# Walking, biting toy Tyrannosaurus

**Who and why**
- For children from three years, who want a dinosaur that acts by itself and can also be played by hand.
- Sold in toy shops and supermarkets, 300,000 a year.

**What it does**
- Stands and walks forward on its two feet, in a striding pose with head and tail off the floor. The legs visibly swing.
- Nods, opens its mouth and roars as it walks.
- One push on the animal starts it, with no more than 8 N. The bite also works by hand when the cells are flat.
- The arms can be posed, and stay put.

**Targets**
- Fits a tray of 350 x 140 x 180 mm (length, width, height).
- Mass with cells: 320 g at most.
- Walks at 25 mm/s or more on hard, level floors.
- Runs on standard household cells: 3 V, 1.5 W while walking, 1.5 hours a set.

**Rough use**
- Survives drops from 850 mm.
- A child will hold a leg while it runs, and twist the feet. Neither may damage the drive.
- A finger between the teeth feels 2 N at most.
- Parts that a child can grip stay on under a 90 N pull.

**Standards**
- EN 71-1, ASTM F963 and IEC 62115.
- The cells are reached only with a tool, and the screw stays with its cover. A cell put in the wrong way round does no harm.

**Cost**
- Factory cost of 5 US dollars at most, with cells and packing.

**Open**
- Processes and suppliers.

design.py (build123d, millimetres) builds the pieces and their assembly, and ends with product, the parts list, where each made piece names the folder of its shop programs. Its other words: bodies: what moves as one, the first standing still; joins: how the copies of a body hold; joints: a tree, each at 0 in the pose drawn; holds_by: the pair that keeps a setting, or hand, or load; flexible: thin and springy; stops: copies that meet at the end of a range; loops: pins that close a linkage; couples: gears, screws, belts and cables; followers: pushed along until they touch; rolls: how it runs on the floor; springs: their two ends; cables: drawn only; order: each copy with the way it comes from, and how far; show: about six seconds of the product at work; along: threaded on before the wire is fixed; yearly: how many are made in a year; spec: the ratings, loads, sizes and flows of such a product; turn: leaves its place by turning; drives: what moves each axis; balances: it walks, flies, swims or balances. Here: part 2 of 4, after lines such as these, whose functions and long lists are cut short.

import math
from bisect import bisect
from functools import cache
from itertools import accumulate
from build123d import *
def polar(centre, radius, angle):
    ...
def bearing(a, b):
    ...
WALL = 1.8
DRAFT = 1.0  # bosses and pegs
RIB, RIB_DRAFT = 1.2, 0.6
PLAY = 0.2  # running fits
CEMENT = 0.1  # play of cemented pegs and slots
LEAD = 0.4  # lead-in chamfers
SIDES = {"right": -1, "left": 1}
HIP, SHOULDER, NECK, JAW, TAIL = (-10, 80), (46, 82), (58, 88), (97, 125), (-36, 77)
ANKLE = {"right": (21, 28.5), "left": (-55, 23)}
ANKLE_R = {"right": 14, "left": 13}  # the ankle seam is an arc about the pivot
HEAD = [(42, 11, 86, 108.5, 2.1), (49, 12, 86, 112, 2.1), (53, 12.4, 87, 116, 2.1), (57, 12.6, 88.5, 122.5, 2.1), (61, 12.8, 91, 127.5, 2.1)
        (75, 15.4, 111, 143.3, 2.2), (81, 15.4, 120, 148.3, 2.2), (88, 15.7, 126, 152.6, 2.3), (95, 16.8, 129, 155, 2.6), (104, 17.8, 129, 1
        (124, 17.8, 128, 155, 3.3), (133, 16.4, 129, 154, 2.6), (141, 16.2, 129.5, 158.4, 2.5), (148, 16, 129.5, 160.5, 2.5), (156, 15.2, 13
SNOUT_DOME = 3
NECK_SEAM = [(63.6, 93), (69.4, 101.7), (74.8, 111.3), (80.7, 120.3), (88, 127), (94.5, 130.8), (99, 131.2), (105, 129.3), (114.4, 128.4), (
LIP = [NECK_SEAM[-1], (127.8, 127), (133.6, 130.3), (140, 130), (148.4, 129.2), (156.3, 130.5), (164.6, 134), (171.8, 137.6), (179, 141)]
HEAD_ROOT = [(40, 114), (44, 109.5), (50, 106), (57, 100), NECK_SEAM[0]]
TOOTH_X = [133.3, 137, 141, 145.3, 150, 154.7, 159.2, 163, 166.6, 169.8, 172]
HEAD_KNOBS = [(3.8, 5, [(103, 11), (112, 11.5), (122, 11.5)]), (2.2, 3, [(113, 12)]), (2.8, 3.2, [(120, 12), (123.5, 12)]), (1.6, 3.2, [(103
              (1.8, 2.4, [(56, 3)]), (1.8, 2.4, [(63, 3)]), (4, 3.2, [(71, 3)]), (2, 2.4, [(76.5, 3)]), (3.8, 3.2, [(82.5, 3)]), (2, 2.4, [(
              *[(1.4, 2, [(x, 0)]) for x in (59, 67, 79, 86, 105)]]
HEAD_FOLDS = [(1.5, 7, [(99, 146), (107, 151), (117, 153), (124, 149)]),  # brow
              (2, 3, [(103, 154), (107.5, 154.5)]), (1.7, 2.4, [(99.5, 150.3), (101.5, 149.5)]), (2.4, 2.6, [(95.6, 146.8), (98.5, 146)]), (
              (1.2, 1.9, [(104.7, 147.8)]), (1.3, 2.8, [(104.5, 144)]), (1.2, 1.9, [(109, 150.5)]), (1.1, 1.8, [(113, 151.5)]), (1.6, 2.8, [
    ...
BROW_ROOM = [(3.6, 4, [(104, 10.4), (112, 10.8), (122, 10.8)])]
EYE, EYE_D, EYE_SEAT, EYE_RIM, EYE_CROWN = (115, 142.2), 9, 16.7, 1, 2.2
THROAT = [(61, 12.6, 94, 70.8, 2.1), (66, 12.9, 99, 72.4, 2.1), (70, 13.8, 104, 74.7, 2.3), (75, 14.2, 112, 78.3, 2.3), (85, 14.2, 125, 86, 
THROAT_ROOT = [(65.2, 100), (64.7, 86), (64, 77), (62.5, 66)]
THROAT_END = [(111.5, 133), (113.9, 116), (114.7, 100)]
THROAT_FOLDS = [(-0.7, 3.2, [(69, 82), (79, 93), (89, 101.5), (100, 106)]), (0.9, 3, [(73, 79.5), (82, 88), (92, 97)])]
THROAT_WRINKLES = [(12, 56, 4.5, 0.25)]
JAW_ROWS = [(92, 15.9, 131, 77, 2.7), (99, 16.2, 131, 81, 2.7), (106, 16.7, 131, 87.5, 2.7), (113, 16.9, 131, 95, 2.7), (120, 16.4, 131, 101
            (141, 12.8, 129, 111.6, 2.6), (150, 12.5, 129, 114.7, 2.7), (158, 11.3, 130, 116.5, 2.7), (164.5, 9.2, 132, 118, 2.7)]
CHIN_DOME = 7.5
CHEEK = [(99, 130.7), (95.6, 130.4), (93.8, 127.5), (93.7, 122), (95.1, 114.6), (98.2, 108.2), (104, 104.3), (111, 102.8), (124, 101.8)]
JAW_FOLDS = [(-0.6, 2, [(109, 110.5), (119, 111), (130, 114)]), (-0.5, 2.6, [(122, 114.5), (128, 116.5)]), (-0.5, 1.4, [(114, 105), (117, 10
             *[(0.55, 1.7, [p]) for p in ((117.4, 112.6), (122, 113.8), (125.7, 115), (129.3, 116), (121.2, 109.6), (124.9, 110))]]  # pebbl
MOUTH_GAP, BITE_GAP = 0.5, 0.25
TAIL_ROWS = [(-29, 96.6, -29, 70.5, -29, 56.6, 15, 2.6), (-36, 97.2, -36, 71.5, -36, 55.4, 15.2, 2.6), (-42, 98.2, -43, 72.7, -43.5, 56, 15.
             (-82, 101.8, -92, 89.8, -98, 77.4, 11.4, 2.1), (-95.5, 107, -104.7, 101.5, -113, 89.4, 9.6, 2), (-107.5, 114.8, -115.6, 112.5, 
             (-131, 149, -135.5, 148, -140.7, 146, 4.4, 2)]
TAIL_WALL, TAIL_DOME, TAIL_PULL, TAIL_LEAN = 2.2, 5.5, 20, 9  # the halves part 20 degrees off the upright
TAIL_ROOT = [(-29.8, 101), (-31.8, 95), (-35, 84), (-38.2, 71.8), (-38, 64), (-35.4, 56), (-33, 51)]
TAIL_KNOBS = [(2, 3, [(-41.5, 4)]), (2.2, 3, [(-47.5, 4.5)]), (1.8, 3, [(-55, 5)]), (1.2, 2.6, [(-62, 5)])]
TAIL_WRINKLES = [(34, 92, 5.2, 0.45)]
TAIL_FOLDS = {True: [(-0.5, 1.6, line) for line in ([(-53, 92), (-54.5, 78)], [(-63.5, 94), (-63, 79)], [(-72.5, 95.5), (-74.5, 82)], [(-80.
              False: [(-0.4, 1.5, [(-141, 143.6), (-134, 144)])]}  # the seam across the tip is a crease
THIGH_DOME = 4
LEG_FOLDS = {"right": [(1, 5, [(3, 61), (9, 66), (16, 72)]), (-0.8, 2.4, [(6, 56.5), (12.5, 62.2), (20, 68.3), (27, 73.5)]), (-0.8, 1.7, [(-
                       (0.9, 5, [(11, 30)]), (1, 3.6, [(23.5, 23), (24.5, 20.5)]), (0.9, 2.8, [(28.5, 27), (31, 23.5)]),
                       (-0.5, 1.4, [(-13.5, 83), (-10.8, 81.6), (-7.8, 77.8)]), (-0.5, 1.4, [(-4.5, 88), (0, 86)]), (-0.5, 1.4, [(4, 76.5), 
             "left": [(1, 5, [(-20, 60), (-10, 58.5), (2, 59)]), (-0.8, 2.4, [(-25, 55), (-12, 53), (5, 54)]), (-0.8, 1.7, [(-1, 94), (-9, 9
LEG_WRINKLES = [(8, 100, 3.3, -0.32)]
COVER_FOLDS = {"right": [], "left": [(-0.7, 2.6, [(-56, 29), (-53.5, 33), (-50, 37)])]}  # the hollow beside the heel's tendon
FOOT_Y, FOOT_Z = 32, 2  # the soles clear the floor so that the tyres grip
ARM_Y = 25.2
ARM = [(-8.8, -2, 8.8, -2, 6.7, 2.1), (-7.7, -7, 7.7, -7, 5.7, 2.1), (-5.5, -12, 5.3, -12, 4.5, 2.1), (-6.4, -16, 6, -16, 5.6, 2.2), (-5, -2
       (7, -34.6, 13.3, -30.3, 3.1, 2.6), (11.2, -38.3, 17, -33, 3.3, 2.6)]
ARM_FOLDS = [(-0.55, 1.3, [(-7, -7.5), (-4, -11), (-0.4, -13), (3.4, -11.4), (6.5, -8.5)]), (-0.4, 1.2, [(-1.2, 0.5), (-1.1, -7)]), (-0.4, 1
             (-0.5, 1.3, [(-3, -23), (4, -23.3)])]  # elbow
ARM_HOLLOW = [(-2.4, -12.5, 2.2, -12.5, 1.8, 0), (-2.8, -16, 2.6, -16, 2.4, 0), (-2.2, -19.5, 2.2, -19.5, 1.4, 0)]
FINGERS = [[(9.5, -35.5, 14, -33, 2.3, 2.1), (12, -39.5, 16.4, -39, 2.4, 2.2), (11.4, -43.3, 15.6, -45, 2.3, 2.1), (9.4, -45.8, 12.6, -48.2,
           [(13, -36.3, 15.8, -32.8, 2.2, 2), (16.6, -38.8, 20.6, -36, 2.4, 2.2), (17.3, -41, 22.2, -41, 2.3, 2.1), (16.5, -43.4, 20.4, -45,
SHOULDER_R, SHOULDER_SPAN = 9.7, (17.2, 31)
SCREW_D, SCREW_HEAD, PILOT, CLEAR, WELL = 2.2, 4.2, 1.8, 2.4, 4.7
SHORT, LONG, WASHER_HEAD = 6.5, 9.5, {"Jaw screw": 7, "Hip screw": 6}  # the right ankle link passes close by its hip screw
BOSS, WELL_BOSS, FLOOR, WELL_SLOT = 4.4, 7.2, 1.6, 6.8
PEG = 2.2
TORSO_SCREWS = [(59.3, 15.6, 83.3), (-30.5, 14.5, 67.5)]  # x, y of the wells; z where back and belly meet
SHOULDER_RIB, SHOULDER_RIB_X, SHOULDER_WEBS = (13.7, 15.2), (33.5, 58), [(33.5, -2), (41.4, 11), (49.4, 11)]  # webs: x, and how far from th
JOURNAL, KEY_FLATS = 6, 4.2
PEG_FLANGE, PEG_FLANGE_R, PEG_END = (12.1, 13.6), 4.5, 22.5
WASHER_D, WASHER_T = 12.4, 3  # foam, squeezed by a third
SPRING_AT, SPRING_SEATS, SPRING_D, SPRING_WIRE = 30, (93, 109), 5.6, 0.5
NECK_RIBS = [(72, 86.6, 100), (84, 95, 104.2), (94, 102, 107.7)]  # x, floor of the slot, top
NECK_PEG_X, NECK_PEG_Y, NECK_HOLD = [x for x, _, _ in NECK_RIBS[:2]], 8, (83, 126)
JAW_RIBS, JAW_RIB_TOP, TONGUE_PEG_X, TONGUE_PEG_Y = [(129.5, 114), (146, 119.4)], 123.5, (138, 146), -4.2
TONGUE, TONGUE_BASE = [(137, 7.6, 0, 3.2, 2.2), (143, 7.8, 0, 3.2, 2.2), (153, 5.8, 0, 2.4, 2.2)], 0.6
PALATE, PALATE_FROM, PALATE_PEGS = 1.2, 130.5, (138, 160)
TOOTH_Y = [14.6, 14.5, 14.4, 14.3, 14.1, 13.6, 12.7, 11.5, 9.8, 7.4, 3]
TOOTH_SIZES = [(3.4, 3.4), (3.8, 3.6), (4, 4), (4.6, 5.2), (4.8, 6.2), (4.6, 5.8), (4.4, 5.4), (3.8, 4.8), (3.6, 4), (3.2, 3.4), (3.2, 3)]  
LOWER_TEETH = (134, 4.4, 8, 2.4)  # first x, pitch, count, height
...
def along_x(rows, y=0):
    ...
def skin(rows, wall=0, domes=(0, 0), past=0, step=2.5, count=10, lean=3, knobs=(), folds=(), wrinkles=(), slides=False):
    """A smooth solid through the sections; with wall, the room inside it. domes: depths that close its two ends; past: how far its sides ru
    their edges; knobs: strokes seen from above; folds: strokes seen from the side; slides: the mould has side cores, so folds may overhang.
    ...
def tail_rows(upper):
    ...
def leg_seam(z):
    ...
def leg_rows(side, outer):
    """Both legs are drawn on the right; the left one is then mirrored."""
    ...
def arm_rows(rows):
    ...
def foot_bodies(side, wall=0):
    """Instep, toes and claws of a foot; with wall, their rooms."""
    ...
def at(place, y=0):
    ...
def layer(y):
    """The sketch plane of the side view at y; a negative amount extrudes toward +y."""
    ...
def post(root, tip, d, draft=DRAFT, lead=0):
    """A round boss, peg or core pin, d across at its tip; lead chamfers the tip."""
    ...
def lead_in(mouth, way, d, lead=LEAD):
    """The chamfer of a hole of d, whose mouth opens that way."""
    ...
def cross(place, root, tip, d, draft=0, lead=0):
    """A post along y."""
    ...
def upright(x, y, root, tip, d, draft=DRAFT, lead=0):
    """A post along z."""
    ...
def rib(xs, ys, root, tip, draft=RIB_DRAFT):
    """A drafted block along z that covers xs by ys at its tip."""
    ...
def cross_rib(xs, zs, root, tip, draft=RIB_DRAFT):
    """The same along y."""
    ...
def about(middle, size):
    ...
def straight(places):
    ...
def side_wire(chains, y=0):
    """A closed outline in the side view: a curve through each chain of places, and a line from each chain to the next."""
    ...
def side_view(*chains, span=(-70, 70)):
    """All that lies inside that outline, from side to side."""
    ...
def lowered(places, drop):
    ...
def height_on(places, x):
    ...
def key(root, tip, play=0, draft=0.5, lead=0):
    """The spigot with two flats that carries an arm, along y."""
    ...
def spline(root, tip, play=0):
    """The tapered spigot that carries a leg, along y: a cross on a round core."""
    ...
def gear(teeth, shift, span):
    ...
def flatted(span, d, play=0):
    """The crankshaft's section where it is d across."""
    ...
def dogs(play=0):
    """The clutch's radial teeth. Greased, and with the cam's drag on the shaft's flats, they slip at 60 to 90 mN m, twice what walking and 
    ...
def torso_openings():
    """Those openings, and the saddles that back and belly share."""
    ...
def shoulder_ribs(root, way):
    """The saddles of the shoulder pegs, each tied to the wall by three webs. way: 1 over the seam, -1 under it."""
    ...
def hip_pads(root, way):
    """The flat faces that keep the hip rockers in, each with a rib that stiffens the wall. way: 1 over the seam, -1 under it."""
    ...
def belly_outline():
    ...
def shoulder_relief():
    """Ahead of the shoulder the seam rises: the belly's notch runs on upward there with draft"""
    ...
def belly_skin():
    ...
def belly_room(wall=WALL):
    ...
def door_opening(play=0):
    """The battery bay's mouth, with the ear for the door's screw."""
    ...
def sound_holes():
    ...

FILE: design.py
def make_belly_shell():
    (switch_x, switch_z), (speaker_x, speaker_z) = SWITCH_AT, SPEAKER_AT
    with BuildPart() as room:
        add(belly_room())
        add(shoulder_ribs(45, -1) + hip_pads(42, -1), mode=Mode.SUBTRACT)
        add(rib(about(BOARD_LEDGE, RIB), (BOARD_Y - 0.2, 25), 45, BOARD_AT[1] - BOARD_SIZE[1] / 2 - 0.1), mode=Mode.SUBTRACT)  # it takes the push of the plugs
        for s in (-1, 1):
            for x, way in zip(BAY_X, (-1, 1)):  # ledges keep the contacts up
                add(rib(about(x + way, RIB), about(s * CELL_Y, 3), 40, CONTACT_Z - CONTACT_T - 0.1), mode=Mode.SUBTRACT)
            for x, y, z in TORSO_SCREWS:
                add(rib(about(x, WELL_BOSS - 0.2), (s * (y - WELL_BOSS / 2), s * 25), 45, z + 12, 0.5), mode=Mode.SUBTRACT)
        add([upright(x, y, 40, BAY_ROOF[0], BOSS) for x, y in BAY_SCREWS], mode=Mode.SUBTRACT)
        add(rib(about(switch_x, SWITCH_BODY[0] + 2.4), about(0, SWITCH_BODY[1] + 2.6), 40, switch_z + 2.6), mode=Mode.SUBTRACT)
        add(rib(about(switch_x, SWITCH_BODY[0] + 2.4), about(0, SWITCH_DISH[1] + 5), 40, switch_z + 0.4), mode=Mode.SUBTRACT)
        add(upright(speaker_x, 0, 45, speaker_z + 1.2, SPEAKER_D + 2.4, 0.6) - upright(speaker_x, 0, 70, 44, SPEAKER_D - 2 * SPEAKER_RIM, 0.6), mode=Mode.SUBTRACT)
    with BuildPart() as belly:
        add(belly_skin())
        add(side_view(*belly_outline()), mode=Mode.INTERSECT)
        add(room.part, mode=Mode.SUBTRACT)
        add([cut for x, y, z in TORSO_SCREWS for s in (-1, 1) for cut in (
            upright(x, s * y, 45, z - FLOOR, WELL, 0.5), upright(x, s * y, z - 3, z + 1, CLEAR, 0), upright(x, s * y, z + 12, z, BOSS - 0.1, 0.5))], mode=Mode.SUBTRACT)
        x, y, z = TORSO_SCREWS[0]
        for s in (-1, 1):  # the chest's wells break out of the wall in a round-topped slot
            with BuildSketch(layer(s * y)):
                with Locations((x, z - WELL_SLOT)):
                    Circle(WELL / 2 - 0.1)
                    Trapezoid(WELL + 0.6, 16, 88.6, align=(Align.CENTER, Align.MAX))
            extrude(amount=-s * 8, mode=Mode.SUBTRACT)
        add([side_view(*straight(shoulder_relief()), span=(s * (SHOULDER_SPAN[0] - 0.6), s * 30)) for s in (-1, 1)], mode=Mode.SUBTRACT)
        add([door_opening(), *torso_openings(), *(upright(x, y, 61, BAY_ROOF[1] - SHORT - 0.7, PILOT, 0.5) for x, y in BAY_SCREWS)], mode=Mode.SUBTRACT)
        add([rib(about(switch_x, SWITCH_BODY[0] + PLAY), about(0, SWITCH_BODY[1] + PLAY), 58, switch_z), rib(about(switch_x, 2.5), about(0, 5), 44, switch_z + 1)], mode=Mode.SUBTRACT)
        with BuildSketch(Plane.XY.offset(switch_z - SWITCH_FLOOR)):  # a finger's dish round the switch's lever
            with Locations((switch_x, 0)):
                RectangleRounded(*SWITCH_DISH, 1.5)
        extrude(amount=-4, taper=-25, mode=Mode.SUBTRACT)
        add([upright(speaker_x, 0, 68, speaker_z, SPEAKER_D + PLAY), *(upright(x, y, 45, speaker_z - 1, SOUND_HOLE, 0) for x, y in sound_holes())], mode=Mode.SUBTRACT)
    return belly.part


def make_battery_door():
    with BuildPart() as room:
        add(belly_room())
        add([rib(about(x, RIB), about(0, 2 * BAY_Y - 5), 35, CELL_AT[1] - CELL_D / 2 - PLAY) for x in DOOR_RIBS], mode=Mode.SUBTRACT)
        add(upright(DOOR_SCREW, 0, 42, DOOR_SEAT + FLOOR + CLIP_ROOM, WELL_BOSS - 0.4), mode=Mode.SUBTRACT)
        add(rib((BAY_X[1] - 1.8, BAY_X[1]), about(0, DOOR_TAB_W + 0.4), 42, DOOR_TAB[1] - 0.5), mode=Mode.SUBTRACT)
    with BuildPart() as door:
        add(belly_skin())
        add(door_opening(PLAY), mode=Mode.INTERSECT)
        add(room.part, mode=Mode.SUBTRACT)
        add(rib((BAY_X[1] - 1.6, BAY_X[1] + 2), about(0, DOOR_TAB_W), *DOOR_TAB))  # the tab hooks over the belly's wall
        add([upright(DOOR_SCREW, 0, 42, DOOR_SEAT, WELL), upright(DOOR_SCREW, 0, 49, 55, CLEAR, 0), upright(DOOR_SCREW, 0, 55, DOOR_SEAT + FLOOR, CLIP_D + 0.4)], mode=Mode.SUBTRACT)
        add(rib((DOOR_SCREW - 5, DOOR_SCREW), about(0, CLIP_D + 0.2), 55, DOOR_SEAT + FLOOR), mode=Mode.SUBTRACT)  # the clip slides in from behind
    return door.part


def make_cell_holder():
    (rear, front), (under, top), switch_x = BAY_X, BAY_ROOF, SWITCH_AT[0]
    with BuildPart() as holder:
        add(rib((rear - BAY_WALL, front + BAY_WALL), about(0, 2 * BAY_Y + 2 * BAY_WALL - 0.4), under + 0.5, 38, 0.5))
        add(belly_room(WALL + 0.1), mode=Mode.INTERSECT)
        add(rib((rear + 0.1, front - 0.1), about(0, 2 * BAY_Y - 0.2), 36, top, 0.5), mode=Mode.SUBTRACT)
        with BuildSketch(Plane.XY.offset(under)):
            with Locations(((DOOR_SCREW + switch_x) / 2, 0)):
                RectangleRounded(switch_x - DOOR_SCREW + 7, 2 * (BAY_Y + BAY_WALL) + 0.6, 4)
            with Locations((DOOR_SCREW - 4, BAY_Y + 2.5), (DOOR_SCREW - 4, -BAY_Y - 2.5)):  # room for the belly's screw wells
                Rectangle(6.4, 6.4, mode=Mode.SUBTRACT)
            with Locations(*BAY_SCREWS):
                Circle(CLEAR / 2, mode=Mode.SUBTRACT)
            with Locations((switch_x, 0)):
                Rectangle(2, SWITCH_BODY[1] + 1, mode=Mode.SUBTRACT)
        extrude(amount=top - under)
        add(rib((rear + 4, front - 4), about(0, RIB), under + 0.5, under - 2))  # between the cells
        add([rib(about(switch_x + s * 1.6, 1), about(0, 6), under + 0.5, SWITCH_AT[1] + SWITCH_BODY[2] + 0.05) for s in (-1, 1)])  # hold the switch down
        add(upright(DOOR_SCREW, 0, under + 0.5, DOOR_SEAT + FLOOR + CLIP_ROOM, 5.6, 0.5))
        add(upright(DOOR_SCREW, 0, 50, under, PILOT - 0.1, 0.5), mode=Mode.SUBTRACT)
        for x, way in zip(CONTACT_X, (-1, 1)):  # shoulders beside the plus contacts: a reversed cell makes no contact
            add([rib((x + way, x - way * (CONTACT_T + POLE_GUARD)), about(s * (CONTACT_W + 2 * PLAY + POLE_GUARD_W) / 2 - way * CELL_Y, POLE_GUARD_W), under + 0.5, CONTACT_Z + CONTACT_R + 0.2) for s in (-1, 1)])
        for x, way in ((rear, -1), (front, 1)):  # notches and slots for the contacts
            for y in (-CELL_Y, CELL_Y):
                add(rib(about(x + way * 0.8, 4), about(y, CONTACT_W + PLAY), 40, CONTACT_Z + CONTACT_R), mode=Mode.SUBTRACT)
                add(rib(about(x + way * (BAY_WALL + 0.75), 1.1), about(y, TAG_W + PLAY), under - 0.2, top + 1, 0), mode=Mode.SUBTRACT)
        add(rib(about(front + 0.8, 4), about(0, 7), 40, DOOR_TAB[1] + 0.6), mode=Mode.SUBTRACT)
    return holder.part


CONTACT_SPAN = BAY_WALL + 0.35  # between the legs of a contact, which straddles the bay's end wall


def contact_runs():
    """Straight lengths of a contact, each with the bend that follows it."""
    return [(TAG_TOP - CONTACT_Z - CONTACT_R, -90), (CONTACT_SPAN - 2 * CONTACT_R, -90), (CONTACT_TOP - CONTACT_Z - CONTACT_R, 0)]


def contact_strip(width):
    """A contact seen from the side, about the bay's inner face and the bottom of its U: tag, U and plate."""
    place, heading, r = (CONTACT_SPAN + CONTACT_T / 2, TAG_TOP - CONTACT_Z), -90, CONTACT_R + CONTACT_T / 2
    rim = lambda p, h, side: at(polar(p, side * CONTACT_T / 2, h + 90), -width / 2)
    edges = [Edge.make_line(rim(place, heading, -1), rim(place, heading, 1))]
    for length, turn in contact_runs():
        end = polar(place, length, heading)
        centre = polar(end, r, heading - 90)
        arc = [(polar(centre, r, heading + 90 + turn * t), heading + turn * t) for t in (0, 0.5, 1)]
        for side in (-1, 1):
            edges.append(Edge.make_line(rim(place, heading, side), rim(end, heading, side)))
            if turn:
                edges.append(Edge.make_three_point_arc(*(rim(p, h, side) for p, h in arc)))
        place, heading = arc[-1]
    return Solid.extrude(Face(Wire([*edges, Edge.make_line(rim(place, heading, -1), rim(place, heading, 1))])), (0, width, 0))


TAG_FROM, BRIDGE_Z = BAY_ROOF[0] - CONTACT_Z - 0.3, (4, 7)


def make_cell_contact():
    with BuildPart() as contact:
        add(contact_strip(CONTACT_W))
        with Locations(*[(CONTACT_SPAN, s * (TAG_W / 2 + 2), TAG_FROM + 5) for s in (-1, 1)]):
            Box(2, 4, 10, mode=Mode.SUBTRACT)
    return contact.part


def make_cell_bridge():
    with BuildPart() as bridge:
        add([Pos(Y=y) * make_cell_contact() for y in (-CELL_Y, CELL_Y)])
        with Locations((CONTACT_SPAN + CONTACT_T / 2, 0, sum(BRIDGE_Z) / 2)):
            Box(CONTACT_T, 2 * CELL_Y, BRIDGE_Z[1] - BRIDGE_Z[0])
    return bridge.part


# ---------------------------------------------------------------- Head and neck

def make_head():
    with BuildPart() as room:
        add(skin(along_x(HEAD), WALL, (0, SNOUT_DOME), 9, 1.6, 18, knobs=BROW_ROOM))
        add([upright(x, s * NECK_PEG_Y, 165, 95, 3, 0.5) for x in NECK_PEG_X for s in (-1, 1)], mode=Mode.SUBTRACT)
        add(upright(NECK_HOLD[0], sum(NECK_LEVER_Y) / 2, 165, NECK_HOLD[1] + 0.1, 3, 0.6), mode=Mode.SUBTRACT)  # holds the neck lever down
        x, seat = JAW_SPRING[0], JAW_SPRING[1] + SPRING_L  # the jaw spring's peg, with fins to seat on
        add([upright(x, JAW_SPRING_Y, 165, seat - 4, 3.4, 0.6, 0.8), *(rib(about(x, a), about(JAW_SPRING_Y, b), 165, seat) for a, b in ((SPRING_D + 0.6, RIB), (RIB, SPRING_D + 0.6)))], mode=Mode.SUBTRACT)
        add([upright(x, 0, 165, 120, BOSS - 0.2, 0.5) - upright(x, 0, 119, 151, PEG - 0.1, 0.5) for x in PALATE_PEGS], mode=Mode.SUBTRACT)
    with BuildPart() as head:
        add(skin(along_x(HEAD), 0, (0, SNOUT_DOME), 7, 0.8, 42, knobs=HEAD_KNOBS, folds=HEAD_FOLDS, slides=True))
        add(side_view(HEAD_ROOT, NECK_SEAM, LIP, [(LIP[-1][0], 170)], [(HEAD_ROOT[0][0], 170)]), mode=Mode.INTERSECT)
        add(room.part, mode=Mode.SUBTRACT)
        add([upright(x, s * NECK_PEG_Y, (z := height_on(NECK_SEAM, x)) + 5, z - 7, PEG - 0.2, 0.5, LEAD) for x in NECK_PEG_X for s in (-1, 1)])
        add([cross(EYE, s * (EYE_SEAT - 0.7), s * (EYE_SEAT + 0.7), EYE_D + 1.4, 15) for s in (-1, 1)])
        for depth, d in ((0, EYE_D + CEMENT), (0.45, 3)):  # the eye's seat, and room for the stub of its gate
            add([cross(EYE, s * 25, s * (EYE_SEAT - depth), d, 3) for s in (-1, 1)], mode=Mode.SUBTRACT)
    return head.part


def make_eye():
    with BuildPart() as eye:
        with BuildSketch():
            with BuildLine():
                Polyline((0, EYE_RIM + EYE_CROWN), (0, 0), (EYE_D / 2, 0), (EYE_D / 2, EYE_RIM))
                TangentArc((0, EYE_RIM + EYE_CROWN), (EYE_D / 2, EYE_RIM), tangent=(1, 0))
            make_face()
        revolve(axis=Axis.Y)
    return eye.part


def tooth(x, y, heading, width, length):
    z = height_on(LIP, x)
    sections = [(0.6, 1), (-PALATE - 0.3 * (length - PALATE), 0.92), (-PALATE - 0.72 * (length - PALATE), 0.56), (-length, 0.16)]
    return Pos(x, y, z) * Rot(Z=heading) * Solid.make_loft([Wire([Edge.make_ellipse(f * width / 2, 0.25 + 0.75 * f, Plane.XY.offset(drop))]) for drop, f in sections[::-1]])


def make_upper_teeth():
    row = list(zip(TOOTH_X, TOOTH_Y))
    headings = [bearing(a, b) for a, b in zip([row[0], *row], [*row[1:], (row[-1][0], -row[-1][1])])]
    gum = [(x, y + 1.15) for x, y in row[:3]] + [polar(p, 1.15, h + 90) for p, h in zip(row[3:], headings[3:])]
    with BuildPart() as teeth:
        with BuildSketch(Plane.XY.offset(120)):
            with BuildLine():
                edge = Spline((PALATE_FROM, gum[0][1]), *gum[1:], *[(x, -y) for x, y in gum[:0:-1]], (PALATE_FROM, -gum[0][1]))
                Line(edge @ 1, edge @ 0)
            make_face()
        extrude(amount=25)
        add(side_view(lowered(LIP, PALATE + 0.05), [(LIP[-1][0], 160)], [(LIP[0][0], 160)]), mode=Mode.INTERSECT)
        add([tooth(x, s * y, s * heading, *size) for (x, y), heading, size in zip(row, headings, TOOTH_SIZES) for s in (-1, 1)])
        add(side_view(lowered(LIP, 0.05), [(LIP[-1][0], 160)], [(LIP[0][0], 160)]), mode=Mode.SUBTRACT)
        add([upright(x, 0, (z := height_on(LIP, x)) - 0.6, z + 6, PEG, 0.5, LEAD) for x in PALATE_PEGS])
    return teeth.part


def cradle(ribs, lever, root):
    """Two cheeks between which a lever's keel is cemented, and the ribs that brace them; its notches stop on their floors."""
    (x0, floor, top0), (x1, _, top1) = ribs[0], ribs[-1]
    slot = about(sum(lever) / 2, lever[1] - lever[0] + CEMENT - 2 * (floor - root) * math.tan(math.radians(0.5)))
    with BuildPart() as part:
        add(rib((x0, x1), (lever[0] - RIB - 0.2, lever[1] + RIB + 0.2), root, top1 + 1, 0.5))
        add(side_view(*straight([(x0 - 2, top0 - 1), (x1 + 2, top1 - 1), (x1 + 2, top1 + 2), (x0 - 2, top1 + 2)])), mode=Mode.SUBTRACT)
        add([rib(about(x, RIB), (-20, 20), root, top) for x, _, top in ribs])
        add(rib((x0 - 3, x1 + 3), slot, top1 + 2, root, 0.5), mode=Mode.SUBTRACT)
        add([rib(about(x, RIB), about(sum(lever) / 2, lever[1] - lever[0] + 1), root, floor) for x, floor, _ in ribs])
    return part.part


def throat_outlines():
    """The throat lies under the neck seam, and between its root and its end."""
    return [[lowered(NECK_SEAM, CEMENT), [(NECK_SEAM[-1][0], 50)], [(60, 50)]], [THROAT_ROOT[::-1], [(THROAT_ROOT[0][0] + 1, 135)], THROAT_END, [(THROAT_END[-1][0] + 1, 60)]]]


def make_throat():
    rear, front = (polar(JAW, math.dist(JAW, heel), bearing(JAW, heel) - JAW_SWING - 0.1) for heel in ((115, JAW_HEEL), (117, JAW_HEEL)))
    with BuildPart() as room:
        add(skin(along_x(THROAT), WALL, past=6))
        add(side_view(*straight([rear, front, (front[0] + 0.3, 90), (rear[0] - 0.3, 90)])), mode=Mode.SUBTRACT)  # the open jaw's lever stops on this rib
        add(cradle(NECK_RIBS, (NECK_LEVER_Y[0] - LEVER_PAD, NECK_LEVER_Y[1]), 72), mode=Mode.SUBTRACT)
        add([upright(x, s * NECK_PEG_Y, 70, 132, BOSS - 0.3, 0.5) for x in NECK_PEG_X for s in (-1, 1)], mode=Mode.SUBTRACT)
    with BuildPart() as throat:
        add(skin(along_x(THROAT), past=4, step=1.2, count=20, folds=THROAT_FOLDS, wrinkles=THROAT_WRINKLES))
        add(side_view(*throat_outlines()[0]) & side_view(*throat_outlines()[1]), mode=Mode.INTERSECT)
        add(room.part, mode=Mode.SUBTRACT)
        add([upright(x, s * NECK_PEG_Y, 133, height_on(NECK_SEAM, x) - 9, PEG - 0.12, 0.5) for x in NECK_PEG_X for s in (-1, 1)], mode=Mode.SUBTRACT)
    return throat.part


def jaw_outline():
    """From the cheek to the chin: under the head's rim, then the lower teeth; and back round the cheek."""
    first, pitch, count, high = LOWER_TEETH
    top = lambda x: height_on(LIP, x) - PALATE - BITE_GAP
    teeth = [(x, top(x) - high * low) for k in range(count) for x, low in zip((first + pitch * (k + f) for f in (0, 0.44, 0.56)), (1, 0, 0))]
    return [[CHEEK[0], *lowered(NECK_SEAM[-4:], MOUTH_GAP)], lowered(LIP[:2], MOUTH_GAP), *straight([(PALATE_FROM - 0.5, top(PALATE_FROM)), *teeth, (first + pitch * count, top(first + pitch * count) - high), (178, 135), (178, CHEEK[-1][1])]), CHEEK[::-1]]


def make_jaw():
    with BuildPart() as room:
        add(skin(along_x(JAW_ROWS), WALL, (0, CHIN_DOME), 7, 1.8))
        add(cradle([(x, floor, JAW_RIB_TOP) for x, floor in JAW_RIBS], (JAW_LEVER_Y[0], JAW_LEVER_Y[1] + LEVER_PAD), 102), mode=Mode.SUBTRACT)
        add([upright(x, TONGUE_PEG_Y, 95, JAW_RIB_TOP, BOSS - 0.2, 0.5) for x in TONGUE_PEG_X], mode=Mode.SUBTRACT)
    with BuildPart() as jaw:
        add(skin(along_x(JAW_ROWS), 0, (0, CHIN_DOME), 5, 1, 30, folds=JAW_FOLDS))
        add(side_view(*jaw_outline()), mode=Mode.INTERSECT)
        add(room.part, mode=Mode.SUBTRACT)
        add([upright(x, TONGUE_PEG_Y, JAW_RIB_TOP + 1, JAW_RIB_TOP - 6, PEG, 0.5) for x in TONGUE_PEG_X], mode=Mode.SUBTRACT)
    return jaw.part


def make_tongue():
    with BuildPart() as tongue:
        add(skin(along_x(TONGUE), 0, (3.5, 8), 1.5, 1, 12, knobs=[(-0.6, 2, [(138, 0), (154, 0)])]))
        add(side_view(*straight([(110, -TONGUE_BASE), (170, -TONGUE_BASE), (170, 6), (110, 6)])), mode=Mode.INTERSECT)
        add([upright(x, TONGUE_PEG_Y, 0, -5, PEG - CEMENT, 0.5, LEAD) for x in TONGUE_PEG_X])
    return tongue.part


# ---------------------------------------------------------------- Tail

TAIL_FRAME = Pos(at(TAIL)) * Rot(Y=TAIL_PULL)
TAIL_SEAM = [TAIL_ROOT[3], *[(x, z) for _, _, x, z, *_ in TAIL_ROWS[2:]], (-138.5, 158)]


def along_pull(place, reach):
    return at(polar(place, reach, 90 - TAIL_PULL))


def tail_outline(upper):
    if upper:
        return [TAIL_ROOT[:4], TAIL_SEAM, [(-28, 160)]]
    return [TAIL_ROOT[:2:-1], [TAIL_SEAM[0], *[polar(p, CEMENT, -90 - TAIL_PULL) for p in TAIL_SEAM[1:]]], [(-150, 158)], [(-150, 51)]]


def tail_half(upper):
    way = 1 if upper else -1
    slot, seam = about(0, 2 * (PIVOT_HALF - PLAY) + CEMENT), sum(TAIL_BLADE) / 2
    with BuildPart() as room:
        add(skin(tail_rows(upper), TAIL_WALL, (0, TAIL_DOME), 2.5, 2, lean=TAIL_LEAN))
        add([TAIL_FRAME * (rib(about(u, TAIL_RIB), (-20, 20), way * 35, seam - way * 4) - rib(about(u, 6), slot, seam - way * 6, TAIL_BLADE[upper])) for u in TAIL_RIBS], mode=Mode.SUBTRACT)
        add(TAIL_FRAME * rib(TAIL_RIBS[::2], about(0, RIB), way * 35, TAIL_BLADE[upper] + way * 0.6), mode=Mode.SUBTRACT)  # a spine braces the ribs
        add([post(along_pull(p, way * 26), along_pull(p, -way * 4), 3.4 if upper else BOSS, 0.5) for p in TAIL_PEGS], mode=Mode.SUBTRACT)
        if not upper:
            add(TAIL_FRAME * rib((TAIL_TIP - 20, TAIL_TIP), (-10, 10), 10, 45, 3), mode=Mode.SUBTRACT)  # the tip is solid
    with BuildPart() as half:
        add(skin(tail_rows(upper), 0, (0, TAIL_DOME), 1.5, 1.1, 18, TAIL_LEAN, knobs=TAIL_KNOBS * upper, folds=TAIL_FOLDS[upper], wrinkles=TAIL_WRINKLES))
        add(side_view(*tail_outline(upper)), mode=Mode.INTERSECT)
        add(room.part, mode=Mode.SUBTRACT)
        if upper:
            add([post(along_pull(p, 3), along_pull(p, -5), PEG, 0.5, LEAD) for p in TAIL_PEGS])
        else:
            add([post(along_pull(p, 5), along_pull(p, -7), PEG + CEMENT - 0.03, 0.5) for p in TAIL_PEGS], mode=Mode.SUBTRACT)
    return half.part


def make_tail_top():
    return tail_half(True)


def make_tail_bottom():
    return tail_half(False)


# ---------------------------------------------------------------- Arms

@cache
def make_right_arm():
    inner, outer = SHOULDER_SPAN
    with BuildPart() as arm:
        with BuildSketch():
            with BuildLine():
                Polyline((0, -outer), (0, -inner), (SHOULDER_R - 0.4, -inner), (SHOULDER_R, 0.4 - ARM_Y))
                Bezier((SHOULDER_R, 0.4 - ARM_Y), (SHOULDER_R - 0.1, -ARM_Y - 3), (SHOULDER_R / 2, -outer), (0, -outer))
            make_face()
        revolve(axis=Axis.Y)
        add(skin(arm_rows(ARM), 0, (10, 3), step=0.7, count=14, folds=ARM_FOLDS))
        for finger in FINGERS:
            add(skin(arm_rows(finger), 0, (2, 3), step=0.8, count=8))
        add(skin(arm_rows(ARM_HOLLOW), 0, (2, 2), 4, 0.8, 6), mode=Mode.SUBTRACT)
        add(cross((0, 0), -16, -26.5, 14.4, 1) - cross((0, 0), -27, -15, 9.4, 1), mode=Mode.SUBTRACT)
        add(key(-16, -27, CEMENT - 0.08), mode=Mode.SUBTRACT)
    return arm.part


def make_left_arm():
    return mirror(make_right_arm(), Plane.XZ)

def make_shoulder_peg():
    with BuildPart() as peg:
        add([cross((0, 0), *PEG_FLANGE, 2 * PEG_FLANGE_R), cross((0, 0), PEG_FLANGE[1], SHOULDER_SPAN[0], JOURNAL)])
        add(key(SHOULDER_SPAN[0], PEG_END, lead=LEAD))
        add(cross((0, 0), PEG_FLANGE[0] - 1, PEG_END - 1.2, 2, 0.5), mode=Mode.SUBTRACT)
    return peg.part


def make_friction_washer():
    with BuildPart() as washer:
        with BuildSketch():
            Circle(WASHER_D / 2)
            Circle(JOURNAL / 2, mode=Mode.SUBTRACT)
        extrude(amount=WASHER_T)
    return washer.part


# ---------------------------------------------------------------- Legs and feet

def handed(part, side):
    return part if side == "right" else mirror(part, Plane.XZ)


def ankle_barrel(side, radius, flare):
    """A barrel about the ankle axis that widens or narrows from the tongue outward, for draft."""
    middle, slope = -sum(ANKLE_TONGUE) / 2, 20 * math.tan(math.radians(flare))
    outline = side_wire(straight([(0, -20), (radius + slope, -20), (radius, 0), (radius + slope, 20), (0, 20)]))
    return Pos(at(ANKLE[side], middle)) * Rot(X=90) * Rot(Z=90) * Solid.revolve(Face(outline), 360, Axis.Z)


def below_ankle(side, more=0):
    """What is cut off the end of a leg."""
    (x0, z0), (x1, z1) = ANKLE_CUT[side]
    sections = [side_wire(straight([(x0, z0 + rise + more), (x1, z1 + rise + more), (x1 + 5, 0), (x0, 0)]), y - sum(ANKLE_TONGUE) / 2) for y, rise in ((-16, 0.85), (0, 0), (16, 0.85))]
    return Solid.make_loft(sections, ruled=True) - ankle_barrel(side, ANKLE_R[side] - more, -3)


def beyond_seam(way):
    """All that lies on the inner (1) or outer (-1) side of the seam between leg and cover."""
    return Solid.extrude(Face(Wire.make_polygon([(-90, -leg_seam(z) + dy, z) for z, dy in ((-5, 0), (115, 0), (115, 30 * way), (-5, 30 * way))])), (150, 0, 0))


def link_eye(side):
    return polar(ANKLE[side], ANKLE_CRANK[side], ANKLE_CRANK_LINE[side])


def link_shift(side):
    """How far a link's window lies from the shackle's along the slot: it is nearer to the ankle."""
    return math.copysign(LINK_SHORT, math.cos(math.radians(bearing(ANCHOR, link_eye(side)) - YIELD_LINE[side])))


def ankle_stops(side, root, tip):
    """Two ribs beside the foot's tongue, just beyond its swing: a forced foot comes to lie on one of them while the link spring gives."""
    return [Pos(at(ANKLE[side])) * Rot(Y=-ANKLE_STEM[side] - way * ANKLE_STOP[side]) * cross_rib(about(ANKLE_STOP_R[side], ANKLE_STOP_T), (way * STEM_W / 2, way * 16), root, tip) for way in (-1, 1)]


def spring_rib(side, span, wide, root, tip):
    """A rib on the link spring's line; its span counts from the anchor pin."""
    return Pos(at(ANCHOR)) * Rot(Y=-YIELD_LINE[side]) * cross_rib(span, about(0, wide), root, tip)


def leg(side):
    (inner, outer), guide = ANKLE_TONGUE, LEG_LINK_Y + LINK_T + PLAY
    with BuildPart() as room:
        add(skin(leg_rows(side, True), WALL, (THIGH_DOME, 0), 3, 1.8))
        add([cross(p, -50, -20, 3, 0.6) for p in LEG_PEGS[side]] + [cross(ANKLE[side], -50, -outer - PLAY, WELL_BOSS - 0.4, DRAFT)], mode=Mode.SUBTRACT)
        add([cross(p, -50, -tip, 2.8, RIB_DRAFT) for p, tip in zip(LINK_GUIDES[side], (guide, 32))] + ankle_stops(side, -50, -28), mode=Mode.SUBTRACT)
        add(cross(ANCHOR, -50, -sum(ANCHOR_PIN) - PLAY, 3.4, RIB_DRAFT), mode=Mode.SUBTRACT)  # keeps the anchor pin in
        add(spring_rib(side, (0, CAGE[1]), RIB, -50, -CAGE_Y[1]), mode=Mode.SUBTRACT)
        add(spring_rib(side, about(KEEPER_AT, RIB), KEEPER_W, -50, -SHACKLE_Y - LINK_T - PLAY), mode=Mode.SUBTRACT)  # keeps the shackle on that pin
    with BuildPart() as shell:
        add(skin(leg_rows(side, True), 0, (THIGH_DOME, 0), 1.5, 0.8, 22, folds=LEG_FOLDS[side], wrinkles=LEG_WRINKLES))
        add([beyond_seam(1), below_ankle(side)], mode=Mode.SUBTRACT)
        add(room.part, mode=Mode.SUBTRACT)
        add([cross(p, -leg_seam(p[1]) - 2, -leg_seam(p[1]) + 2.2, PEG, 0.5, LEAD) for p in LEG_PEGS[side]])
        add(cross(ANKLE[side], -outer - 1, PLAY - inner, PIVOT_D, 0.5, LEAD))
        add(cross(LINK_GUIDES[side][1], -33, -guide, 2.2, DRAFT))
        add(cross(ANKLE[side], -28, -38, PILOT - 0.1, 0.5), mode=Mode.SUBTRACT)
    return handed(shell.part, side)


def leg_cover(side):
    seat = ANKLE_TONGUE[0] - PLAY
    with BuildPart() as room:
        add(skin(leg_rows(side, False), WALL, (THIGH_DOME, 0), 3, 1.8))
        add([cross(p, -18, -36, BOSS, 0.6) for p in LEG_PEGS[side]] + [cross(ANKLE[side], -18, 0.4 - LEG_LINK_Y, WELL_BOSS, DRAFT), cross(ANKLE[side], -18, -seat, 6.2, 0.5)], mode=Mode.SUBTRACT)
        add([cross(p, -18, PLAY - LEG_LINK_Y, 2.4, DRAFT) for p in LINK_GUIDES[side][1:]] + ankle_stops(side, -18, -36), mode=Mode.SUBTRACT)
        add([Pos(at(HIP)) * Rot(Y=turn) * cross_rib((-13, 13), about(0, RIB), -18, 1 - HIP_SEAT[1]) for turn in (30, 120)], mode=Mode.SUBTRACT)  # ribs brace the hip's boss
    with BuildPart() as cover:
        add(skin(leg_rows(side, False), 0, (THIGH_DOME, 0), 1.5, 1.5, 12, folds=COVER_FOLDS[side]))
        add([beyond_seam(-1), below_ankle(side)], mode=Mode.SUBTRACT)
        add(room.part, mode=Mode.SUBTRACT)
        add([cross(HIP, -HIP_SEAT[0], -HIP_CAP, HIP_BOSS, DRAFT, HIP_CAP - HIP_SEAT[1]), cross(LINK_GUIDES[side][0], -23.6, PLAY - LEG_LINK_Y, 2.8, DRAFT)])
        add(spring_rib(side, CAGE, RIB, -CAGE_ROOT, -CAGE_Y[0]))
        add([cross(p, -36, -leg_seam(p[1]) + 2.6, PEG + CEMENT, 0.5) for p in LEG_PEGS[side]], mode=Mode.SUBTRACT)
        add([cross(ANKLE[side], -18, -ANKLE_SCREW_Y, WELL, 0.5), cross(ANKLE[side], -25, -32, CLEAR)], mode=Mode.SUBTRACT)
        add([Pos(at(HIP)) * Rot(Y=-bearing(HIP, CRANK)) * spline(0.8 - HIP_SEAT[0], -HIP_SEAT[1], SPLINE_FIT), cross(HIP, -25, -30, CLEAR)], mode=Mode.SUBTRACT)
        with BuildSketch(layer(-20)):  # the anchor pin swings in this slot
            with Locations(ANCHOR):
                SlotCenterToCenter(3.2, PIN_D + 0.6, rotation=bearing(HIP, ANCHOR) + 90)
        extrude(amount=6, mode=Mode.SUBTRACT)
    return handed(cover.part, side)


def axle_lugs(side):
    """x and y spans of the two walls that carry roller and pawl."""
    return [((ROLLER_X[side] - PAWL_BACK - 3, ROLLER_X[side] + 3), [-FOOT_Y + s * y for y in AXLE_LUG]) for s in (-1, 1)]


AXLE_TOP = TYRE_D / 2 + AXLE_D / 2 + 0.05


def foot(side):
    floor = side_view(*straight([(-90, FOOT_Z), (100, FOOT_Z), (100, -10), (-90, -10)]), span=(-80, 0))
    with BuildPart() as room:
        for body in foot_bodies(side, WALL):
            add(body)
        add(ankle_barrel(side, ANKLE_R[side] + ANKLE_GAP + WALL, 1), mode=Mode.SUBTRACT)
        add([rib(xs, ys, 30, AXLE_TOP) for xs, ys in axle_lugs(side)], mode=Mode.SUBTRACT)
        x, y, seat = ROLLER_X[side] - PAWL_BACK + PAWL_SPRING_X, -FOOT_Y - SIDES[side] * sum(RATCHET_Y) / 2, TYRE_D / 2 + PAWL_NOSE[1] + PAWL_SPRING_L
        stop = TYRE_D / 2 + polar((0, 0), math.hypot(*PAWL_NOSE), bearing((0, 0), PAWL_NOSE) + PAWL_LIFT)[1] + 0.02  # the spring's peg also stops the pawl
        add([upright(x, y, 30, seat, 3, 0.5), upright(x, y, seat + 1, stop, PAWL_SPRING_D - 2 * PAWL_WIRE - 0.15, 1, 0.25)], mode=Mode.SUBTRACT)
        add(upright(SOLE_PEG_X[side], -FOOT_Y, 20, FOOT_Z + SOLE_T, BOSS - 0.2, 0.5) - upright(SOLE_PEG_X[side], -FOOT_Y, 0, SOLE_PEG_TOP + 0.4, PEG + CEMENT - 0.04, 0.5), mode=Mode.SUBTRACT)
    with BuildPart() as shell:
        for body in foot_bodies(side):
            add(body)
        add([floor, ankle_barrel(side, ANKLE_R[side] + ANKLE_GAP, 1)], mode=Mode.SUBTRACT)
        add(room.part, mode=Mode.SUBTRACT)
        with BuildSketch(layer(-ANKLE_TONGUE[0])):  # the tongue that reaches up into the leg
            with Locations(ANKLE[side]):
                Circle(4.8)
                Rectangle(ANKLE_R[side] + ANKLE_GAP + 0.5, STEM_W, rotation=ANKLE_STEM[side], align=(Align.MIN, Align.CENTER))
                SlotCenterPoint(polar((0, 0), ANKLE_CRANK[side] / 2, ANKLE_CRANK_LINE[side]), (0, 0), LINK_EYE + 0.4)
                Circle((PIVOT_D + PLAY) / 2, mode=Mode.SUBTRACT)
            with Locations(link_eye(side)):
                Circle(PRESS_BORE / 2, mode=Mode.SUBTRACT)
        extrude(amount=ANKLE_TONGUE[1] - ANKLE_TONGUE[0])
    return handed(shell.part, side)


def sole(side):
    top, x = FOOT_Z + SOLE_T, ROLLER_X[side]
    with BuildPart() as plate:
        for body in foot_bodies(side, WALL + 0.15):
            add(body)
        add(side_view(*straight([(SOLE_HEEL[side], FOOT_Z), (100, FOOT_Z), (100, top), (SOLE_HEEL[side], top)]), span=(-80, 0)), mode=Mode.INTERSECT)
        add([rib(xs, ys, top - 0.5, AXLE_TOP) for xs, ys in axle_lugs(side)] + [upright(SOLE_PEG_X[side], -FOOT_Y, top - 0.5, SOLE_PEG_TOP, PEG, 0.5, LEAD)])
        # The toy stands on its two tyres and on skids under the right inner and left outer toe; the one under the right heel touches only when it rocks back
        add([upright(skid_x, -skid_y, FOOT_Z + 0.2, tip, SKID_D, 20) for skid_x, skid_y, tip in SKIDS[side]])
        add(rib(about(x, TYRE_D + 0.6), about(-FOOT_Y, 2 * AXLE_LUG[0] - 0.2), -1, top + 0.5, 0), mode=Mode.SUBTRACT)
        add(rib((x - PAWL_BACK - PAWL_HUB / 2, x), about(-FOOT_Y, 2 * AXLE_LUG[0] - 0.2), top + 0.5, (TYRE_D - PAWL_HUB) / 2 - PLAY, 0), mode=Mode.SUBTRACT)  # room for the pawl's hub
        with BuildSketch(layer(AXLE_LUG[1] + 1 - FOOT_Y)):  # saddles of roller and pawl
            with Locations((x, TYRE_D / 2 + 1), (x - PAWL_BACK, TYRE_D / 2 + 1)):
                SlotCenterToCenter(2, AXLE_D + PLAY, rotation=90)
        extrude(amount=2 * AXLE_LUG[1] + 2, mode=Mode.SUBTRACT)
    return handed(plate.part, side)


def spring_frame():
    """The frame round the link spring, along +x from the anchor pin; a tongue enters each end of the spring."""
    long, wide = WINDOW[1] - WINDOW[0], LINK_SPRING_D + 0.3
    with BuildSketch() as frame:
        with Locations((sum(WINDOW) / 2, 0)):
            RectangleRounded(long + 2 * WINDOW_RIM, wide + 2 * WINDOW_RIM, 2.8)
            Rectangle(long, wide, mode=Mode.SUBTRACT)
        with Locations(*[(u, 0) for u in WINDOW]):
            RectangleRounded(2 * WINDOW_TONGUE[0], WINDOW_TONGUE[1], 0.8)
    return frame.sketch


def ankle_link(side):
    """With the leg it makes nearly a parallelogram: both soles stay level, and the body pitches a little. The toy's weight pulls on it with about 7 N;
    from about 9 N, either way, it slides on the anchor pin against the link spring."""
    path, frame = [(x - ANCHOR[0], z - ANCHOR[1]) for x, z in (*LINK_PATH[side], link_eye(side))], spring_frame()
    shift = link_shift(side)
    start, end = -YIELD_TRAVEL, YIELD_TRAVEL + min(shift, 0)  # the slot ends short of the window
    with BuildPart() as link:
        with BuildSketch():
            for k, (a, b) in enumerate(zip(path, path[1:]), 2):
                SlotCenterPoint(((a[0] + b[0]) / 2, (a[1] + b[1]) / 2), b, LINK_W if k < len(path) else LINK_NECK)
            with Locations(path[-1]):
                Circle(LINK_EYE / 2)
                Circle((PIN_D + 0.1) / 2, mode=Mode.SUBTRACT)
            with Locations(Location((0, 0), YIELD_LINE[side])):
                with Locations((shift, 0)):
                    add(frame)
                Rectangle(WINDOW[0] + shift - 0.1, YIELD_TAIL, align=(Align.MIN, Align.CENTER))
                with Locations(((start + end) / 2, 0)):
                    SlotCenterToCenter(end - start, YIELD_TAIL)
                    SlotCenterToCenter(end - start, PIN_D + 0.1, mode=Mode.SUBTRACT)
        extrude(amount=LINK_T)
    return link.part


def make_shackle():
    """It hangs on the anchor pin, and holds the link spring in a window that matches the link's."""
    frame = spring_frame()
    with BuildPart() as shackle:
        with BuildSketch():
            add(frame)
            Circle(LINK_EYE / 2)
            Rectangle(WINDOW[0] - 0.1, LINK_EYE, align=(Align.MIN, Align.CENTER))
            Circle((PIN_D + 0.1) / 2, mode=Mode.SUBTRACT)
        extrude(amount=LINK_T)
    return shackle.part


def make_right_leg():
    return leg("right")


def make_left_leg():
    return leg("left")


def make_right_leg_cover():
    return leg_cover("right")


def make_left_leg_cover():
    return leg_cover("left")


def make_right_foot():
    return foot("right")


def make_left_foot():
    return foot("left")


def make_right_sole():
    return sole("right")


def make_left_sole():
    return sole("left")


def make_right_ankle_link():
    return ankle_link("right")


def make_left_ankle_link():
    return ankle_link("left")


def make_roller():
    (root, tip), pitch = RATCHET_R, 360 / RATCHET_TEETH
    with BuildPart() as roller:
        with BuildSketch(layer(RATCHET_Y[0])):  # the steep flanks meet the pawl when the foot is pushed back
            Polygon(*[polar((0, 0), r, PAWL_FLANK + pitch * k + a) for k in range(RATCHET_TEETH) for r, a in ((tip, -6), (tip, 0), (root, 0), (root, 12))], align=None)
        extrude(amount=RATCHET_Y[0] - RATCHET_Y[1])
        add(cross((0, 0), RATCHET_Y[1], -RATCHET_Y[0], ROLLER_HUB, 0.5, LEAD))
        add(cross((0, 0), -AXLE_LUG[1], AXLE_LUG[1], AXLE_D))
    return roller.part


def make_tyre():
    with BuildPart() as tyre:
        with BuildSketch(layer(TYRE_Y[0])):
            Circle(TYRE_D / 2)
            Circle(TYRE_BORE / 2, mode=Mode.SUBTRACT)  # it is stretched onto the roller
        extrude(amount=TYRE_Y[0] - TYRE_Y[1])
    return tyre.part


def make_pawl():
    """Its end lies flat on a tooth's flank. The thrust passes 2.2 under the axle (23 degrees of draw), so it pulls the pawl in."""
    with BuildPart() as pawl:
        with BuildSketch(layer(RATCHET_Y[0])):
            Polygon((1, -1.2), (3.6, 1.1), PAWL_TIP, PAWL_NOSE, (1, PAWL_NOSE[1]), (-1, 1.2), align=None)
        extrude(amount=RATCHET_Y[0] - RATCHET_Y[1])
        add(cross((0, 0), RATCHET_Y[0], -RATCHET_Y[0], PAWL_HUB, 0.5))
        add(cross((0, 0), -AXLE_LUG[1], AXLE_LUG[1], AXLE_D))
    return pawl.part


# ---------------------------------------------------------------- Gearbox and levers

def gearbox_half(s):
    """s: -1 for the right half, which takes the screws' heads; 1 for the left, which carries pivots and board."""
    inner, outer, motor_z, motor_rear = s * BOX_IN, s * BOX_OUT, LOWER_PIN[1], MOTOR_X - MOTOR_L
    with BuildPart() as half:
        with BuildSketch(layer(inner)):
            Polygon(*BOX_OUTLINE, align=None)
            with Locations(TAIL, NECK):
                Circle(4.6)
        extrude(amount=inner - outer)
        root = inner + s * 0.5
        add([cross_rib(xs, zs, root, 0) for xs, zs in (
            ((motor_rear, 32), (BOX_OUTLINE[2][1] + 0.15, motor_z - MOTOR_D / 2 - 0.15)), ((motor_rear + 5, MOTOR_X - 3), about(motor_z + MOTOR_D / 2 + 0.15 + RIB / 2, RIB)),
            (about(MOTOR_X + 0.1 + RIB / 2, RIB), about(motor_z, 11)), (about(motor_rear - 0.15 - RIB / 2, RIB), about(motor_z, 14)))])  # floor and motor cradle
        add([cross_rib(about(x, 2), about(motor_z, 9), root, s * (MOTOR_FLATS / 2 + 0.1)) for x in (MOTOR_X - 4, MOTOR_X - 17)])
        add([cross(p, root, s * (GEAR_END + 0.15), d) for p, d in ((LOWER_PIN, 4.1 + 0.5 * s), (UPPER_PIN, 4.6))])
        add([cross(HIP, outer, s * HIP_STUB_END, HIP_STUB - 0.1, 0.5, LEAD), cross(ANCHOR, outer, s * ROCKER_SHOULDER, ANCHOR_BOSS, 0.5),
             cross(BOX_PEG, outer, s * (SHOULDER_RIB[0] - PLAY), BOSS - 0.2, 0.5), cross(BOX_PEG, outer, s * (SHOULDER_RIB[1] + PLAY), 3)])
        add([cross(p, root, s * PIVOT_HALF, WELL_BOSS, DRAFT) for p in BOX_SCREWS] + [cross(STOP, root, s * PIVOT_HALF, 2 * STOP_D, DRAFT)])
        guide_face, fit = GUIDE_Y + LINK_T / 2 + s * (LINK_T / 2 + 0.1), 0.1 if s > 0 else PRESS_BORE - PIN_D
        add(cross(GUIDE_PEG, root, guide_face, 4.7 + 0.5 * s, DRAFT))
        if s > 0:
            add([cross(p, root, -PIVOT_HALF - SPIGOT, PIVOT_D - 0.2, 0.5, LEAD) for p in BOX_SCREWS])
            add([cross(p, outer, BOARD_Y, d, DRAFT) for p, d in zip(BOARD_HOLES, (BOSS, 3))] + [cross(BOARD_HOLES[1], outer, BOARD_Y + 1.6, BOARD_PEG, 0.5, LEAD)])
            add([cross_rib(about(MOTOR_TAG_X, 3), about(motor_z, 11), 11, 7), cross(WIRE_HOLE, 11, 7, 3.2), cross(GUIDE_PEG, 0, guide_face + 4, GUIDE_PEG_D + 0.1, 0.5)], mode=Mode.SUBTRACT)
            add([cut for p in BOX_SCREWS for cut in (cross(p, -7, 2.8, PILOT - 0.1, 0.5), cross(p, 11, 4, 2.8, DRAFT))] + [cross(BOARD_HOLES[0], 16, inner - 0.5, PILOT - 0.05, 0.5)], mode=Mode.SUBTRACT)
        else:
            add([cross(UPPER_PIN, root, SECOND_PINION[0] - 0.15, 4.2, DRAFT), cross(GUIDE_PEG, 0, guide_face + 4, GUIDE_PEG_D, 0.5, 0.6)])
            add([cross((TRIGGER_AT[0] + dx, TRIGGER_AT[1] - 1.5), root, inner + 3, 2, 0, LEAD) for dx in (-2, 2)])
            add([cut for p in BOX_SCREWS for cut in (cross(p, -11, -PIVOT_HALF - SPIGOT - FLOOR, WELL, 0.5), cross(p, -8, 0, CLEAR), cross(p, 0, -PIVOT_HALF - SPIGOT, PIVOT_D),
                                                     lead_in(at(p, -PIVOT_HALF), (0, 1, 0), PIVOT_D, 0.3))], mode=Mode.SUBTRACT)
        # The gear pins are pressed into the right half until they meet the anvil under it; the stop pin bottoms in its hole
        for p, face in ((LOWER_PIN, s * (GEAR_END + 0.15)), (UPPER_PIN, GEAR_END + 0.15 if s > 0 else SECOND_PINION[0] - 0.15)):
            add([cross(p, s * 11, 0, PIN_D + fit), lead_in(at(p, face), (0, -s, 0), PIN_D + fit, 0.4 + 0.1 * s)], mode=Mode.SUBTRACT)
        add([cross(STOP, 0, s * STOP_PIN / 2 + 0.1 * (s > 0), STOP_D + fit), lead_in(at(STOP, s * PIVOT_HALF), (0, -s, 0), STOP_D + fit, 0.6)], mode=Mode.SUBTRACT)
        add([cross(CRANK, s * 11, 0, ECCENTRIC_HUB + 0.2), lead_in(at(CRANK, inner), (0, -s, 0), ECCENTRIC_HUB + 0.2, 0.3), cross(HIP, s * 8, s * (HIP_STUB_END - FLOOR), 3.2, 0.5),
             cross(ANCHOR, s * 20, s * ANCHOR_PIN[0], PRESS_BORE), lead_in(at(ANCHOR, s * ROCKER_SHOULDER), (0, s, 0), PRESS_BORE)], mode=Mode.SUBTRACT)
        add([post((x - 2.5, 0, motor_z), (x + 2.5, 0, motor_z), d + 0.1, 0) for x, d in zip((MOTOR_X, motor_rear), MOTOR_BOSSES)], mode=Mode.SUBTRACT)
    return half.part


def make_right_gearbox_half():
    return gearbox_half(-1)


def make_left_gearbox_half():
    return gearbox_half(1)


def make_motor_pinion():
    with BuildPart() as pinion:
        add(gear(MOTOR_TEETH, SHIFT, MOTOR_PINION_X))
        add(cross((0, 0), 0, 10, PIN_D - 0.06), mode=Mode.SUBTRACT)
    return pinion.part


def make_crown_gear():
    hub_end, tips, roots, back = CROWN_Y
    flanks = [(CROWN_FACE[0], 0.26, 0.66), (CROWN_FACE[1] - 0.08, 0.17, 1.1)]  # radius, width at the tip and at the root
    crown_tooth = Solid.make_loft([Wire.make_polygon([(r, y, s * w / 2) for y, w, s in ((tips, tip, -1), (tips, tip, 1), (roots + 0.1, root, 1), (roots + 0.1, root, -1))]) for r, tip, root in flanks], ruled=True)
    with BuildPart() as crown:
        add(cross((0, 0), roots, back, 2 * CROWN_FACE[1]))
        add([Rot(Y=360 * k / CROWN_TEETH) * crown_tooth for k in range(CROWN_TEETH)])
        add(cross((0, 0), roots, hub_end, GEAR_HUB, 0.5))
        add(gear(PINION_TEETH, SHIFT, (back, GEAR_END)))
        add([cross((0, 0), -10, 10, GEAR_BORE), cross_rib((CROWN_NOTCH[0], 8), about(0, CROWN_NOTCH[2]), back + 0.2, CROWN_NOTCH[1], 5)], mode=Mode.SUBTRACT)
    return crown.part


def make_second_gear():
    with BuildPart() as second:
        add(gear(WHEEL_TEETH, -SHIFT, SECOND_WHEEL))
        add([cross((0, 0), SECOND_WHEEL[1], GEAR_END, GEAR_HUB), cross((0, 0), SECOND_WHEEL[0], SECOND_PINION[1], 6.22, 0.5)])
        add(gear(PINION_TEETH, SHIFT, SECOND_PINION))
        add([cross((0, 0), -10, 10, GEAR_BORE), cross((0, 0), GEAR_END + 1, SECOND_PINION[1], GEAR_BORE, 0.5)], mode=Mode.SUBTRACT)
    return second.part


def make_third_gear():
    with BuildPart() as third:
        add(gear(WHEEL_TEETH, -SHIFT, THIRD_WHEEL))
        add(cross((0, 0), THIRD_WHEEL[1], CROWN_Y[0] - 0.15, GEAR_HUB))
        add(gear(PINION_TEETH, SHIFT, (-GEAR_END, THIRD_WHEEL[0])))
        add(cross((0, 0), -10, 10, GEAR_BORE), mode=Mode.SUBTRACT)
    return third.part


def make_output_gear():
    with BuildPart() as output:
        add(dogs())
        add(cross((0, 0), -10, 0, DOG_D - 0.2), mode=Mode.INTERSECT)
        add([gear(OUTPUT_TEETH, -SHIFT, OUTPUT_WHEEL), cross((0, 0), OUTPUT_WHEEL[1], DOG_Y, DOG_D)])
        add([cross((0, 0), -10, 10, SHAFT_D + 0.1), lead_in((0, OUTPUT_WHEEL[0], 0), (0, -1, 0), SHAFT_D + 0.1, 0.3)], mode=Mode.SUBTRACT)  # it turns on the shaft when the clutch slips
    return output.part


def make_clutch_cam():
    with BuildPart() as cam:
        add([cross((0, -CAM_THROW), *CAM_Y, 2 * CAM_R), cross((0, 0), DOG_Y, CAM_Y[0], DOG_D)])
        add(dogs(0.06), mode=Mode.SUBTRACT)
        add([Rot(Y=-bearing(HIP, CRANK)) * flatted((-10, 10), SHAFT_D, 0.12), lead_in((0, DOG_Y, 0), (0, -1, 0), SHAFT_D + 0.12, 0.3)], mode=Mode.SUBTRACT)
    return cam.part


def make_eccentric():
    with BuildPart() as eccentric:
        add([cross((ECCENTRIC_THROW, 0), *ECCENTRIC_Y, 2 * ECCENTRIC_R), cross((0, 0), ECCENTRIC_Y[0], GEAR_END, ECCENTRIC_HUB)])
        add([flatted((0, 20), SHAFT_END, -0.07), cross(DIMPLE_AT, ECCENTRIC_Y[1] + 0.5, DIMPLE_Y, DIMPLE_D, 15)], mode=Mode.SUBTRACT)
    return eccentric.part


def shaft_profile():
    """Radius and y along the crankshaft. The eccentrics stop on its shoulders, which set the crank's end float and the clutch spring's length."""
    half = [(SHAFT_D / 2, GEAR_END), (SHAFT_END / 2, GEAR_END), (SHAFT_END / 2, ECCENTRIC_Y[1] - LEAD), (SHAFT_END / 2 - LEAD, ECCENTRIC_Y[1]), (0, ECCENTRIC_Y[1])]
    return [(r, -y) for r, y in half[::-1]] + half


def make_crankshaft():
    with BuildPart() as shaft:
        with BuildSketch():
            Polygon(*shaft_profile(), align=None)
        revolve(axis=Axis.Y)
        add(cross_rib((-5, 5), SHAFT_FLATS, -20, 20, 0), mode=Mode.INTERSECT)
    return shaft.part


def make_hip_rocker():
    near, far = FORK
    with BuildPart() as rocker:
        with BuildSketch(layer(ROCKER_Y[0])) as fork:
            Polygon((0, -5.6), (near - 6, -5.6), (near - 6, 5.6), (0, 5.6), align=None)
            with Locations((near, 0)):
                Circle(FORK_R + ROCKER_PRONG)
                Rectangle(far - near, 2 * (FORK_R + ROCKER_PRONG), align=(Align.MIN, Align.CENTER))
            chamfer(fork.vertices().group_by(Axis.X)[-1], 1.4)
        extrude(amount=ROCKER_Y[0] - ROCKER_Y[1])
        with BuildSketch(layer(ROCKER_Y[0])):  # the fork round the eccentric; a web ties its prongs
            with Locations((near, 0)):
                Circle(FORK_R)
                Rectangle(far - near, 2 * FORK_R, align=(Align.MIN, Align.CENTER))
        extrude(amount=ROCKER_Y[0] - ROCKER_WEB, mode=Mode.SUBTRACT)
        add(cross_rib((far - 1, far + 1), about(0, 2 * FORK_R), *ROCKER_Y, 0), mode=Mode.SUBTRACT)
        add([cross((0, 0), ROCKER_Y[0], ROCKER_SHOULDER, ROCKER_HUB, 0.5), cross((0, 0), ROCKER_SHOULDER, HIP_SEAT[0] - 0.1, HIP_JOURNAL, 0.5), spline(HIP_SEAT[0] - 0.1, HIP_SEAT[1])])
        chamfer(rocker.faces().sort_by(Axis.Y)[-1].edges(), LEAD)
        add([cross((0, 0), 10, HIP_STUB_END + 0.15, HIP_STUB + 0.05, 0.5), cross((0, 0), HIP_SEAT[1] + 1, HIP_CAP - LONG - 1, PILOT - 0.05, 0.5)], mode=Mode.SUBTRACT)
    return rocker.part


def pivot_hub(place, span):
    """A lever's hub, drafted both ways from its plate, and its bore."""
    middle = sum(span) / 2
    return [cross(place, middle, s * (PIVOT_HALF - PLAY), PIVOT_HUB, 0.5) for s in (-1, 1)], cross(place, 5, -5, PIVOT_D, 0.5)
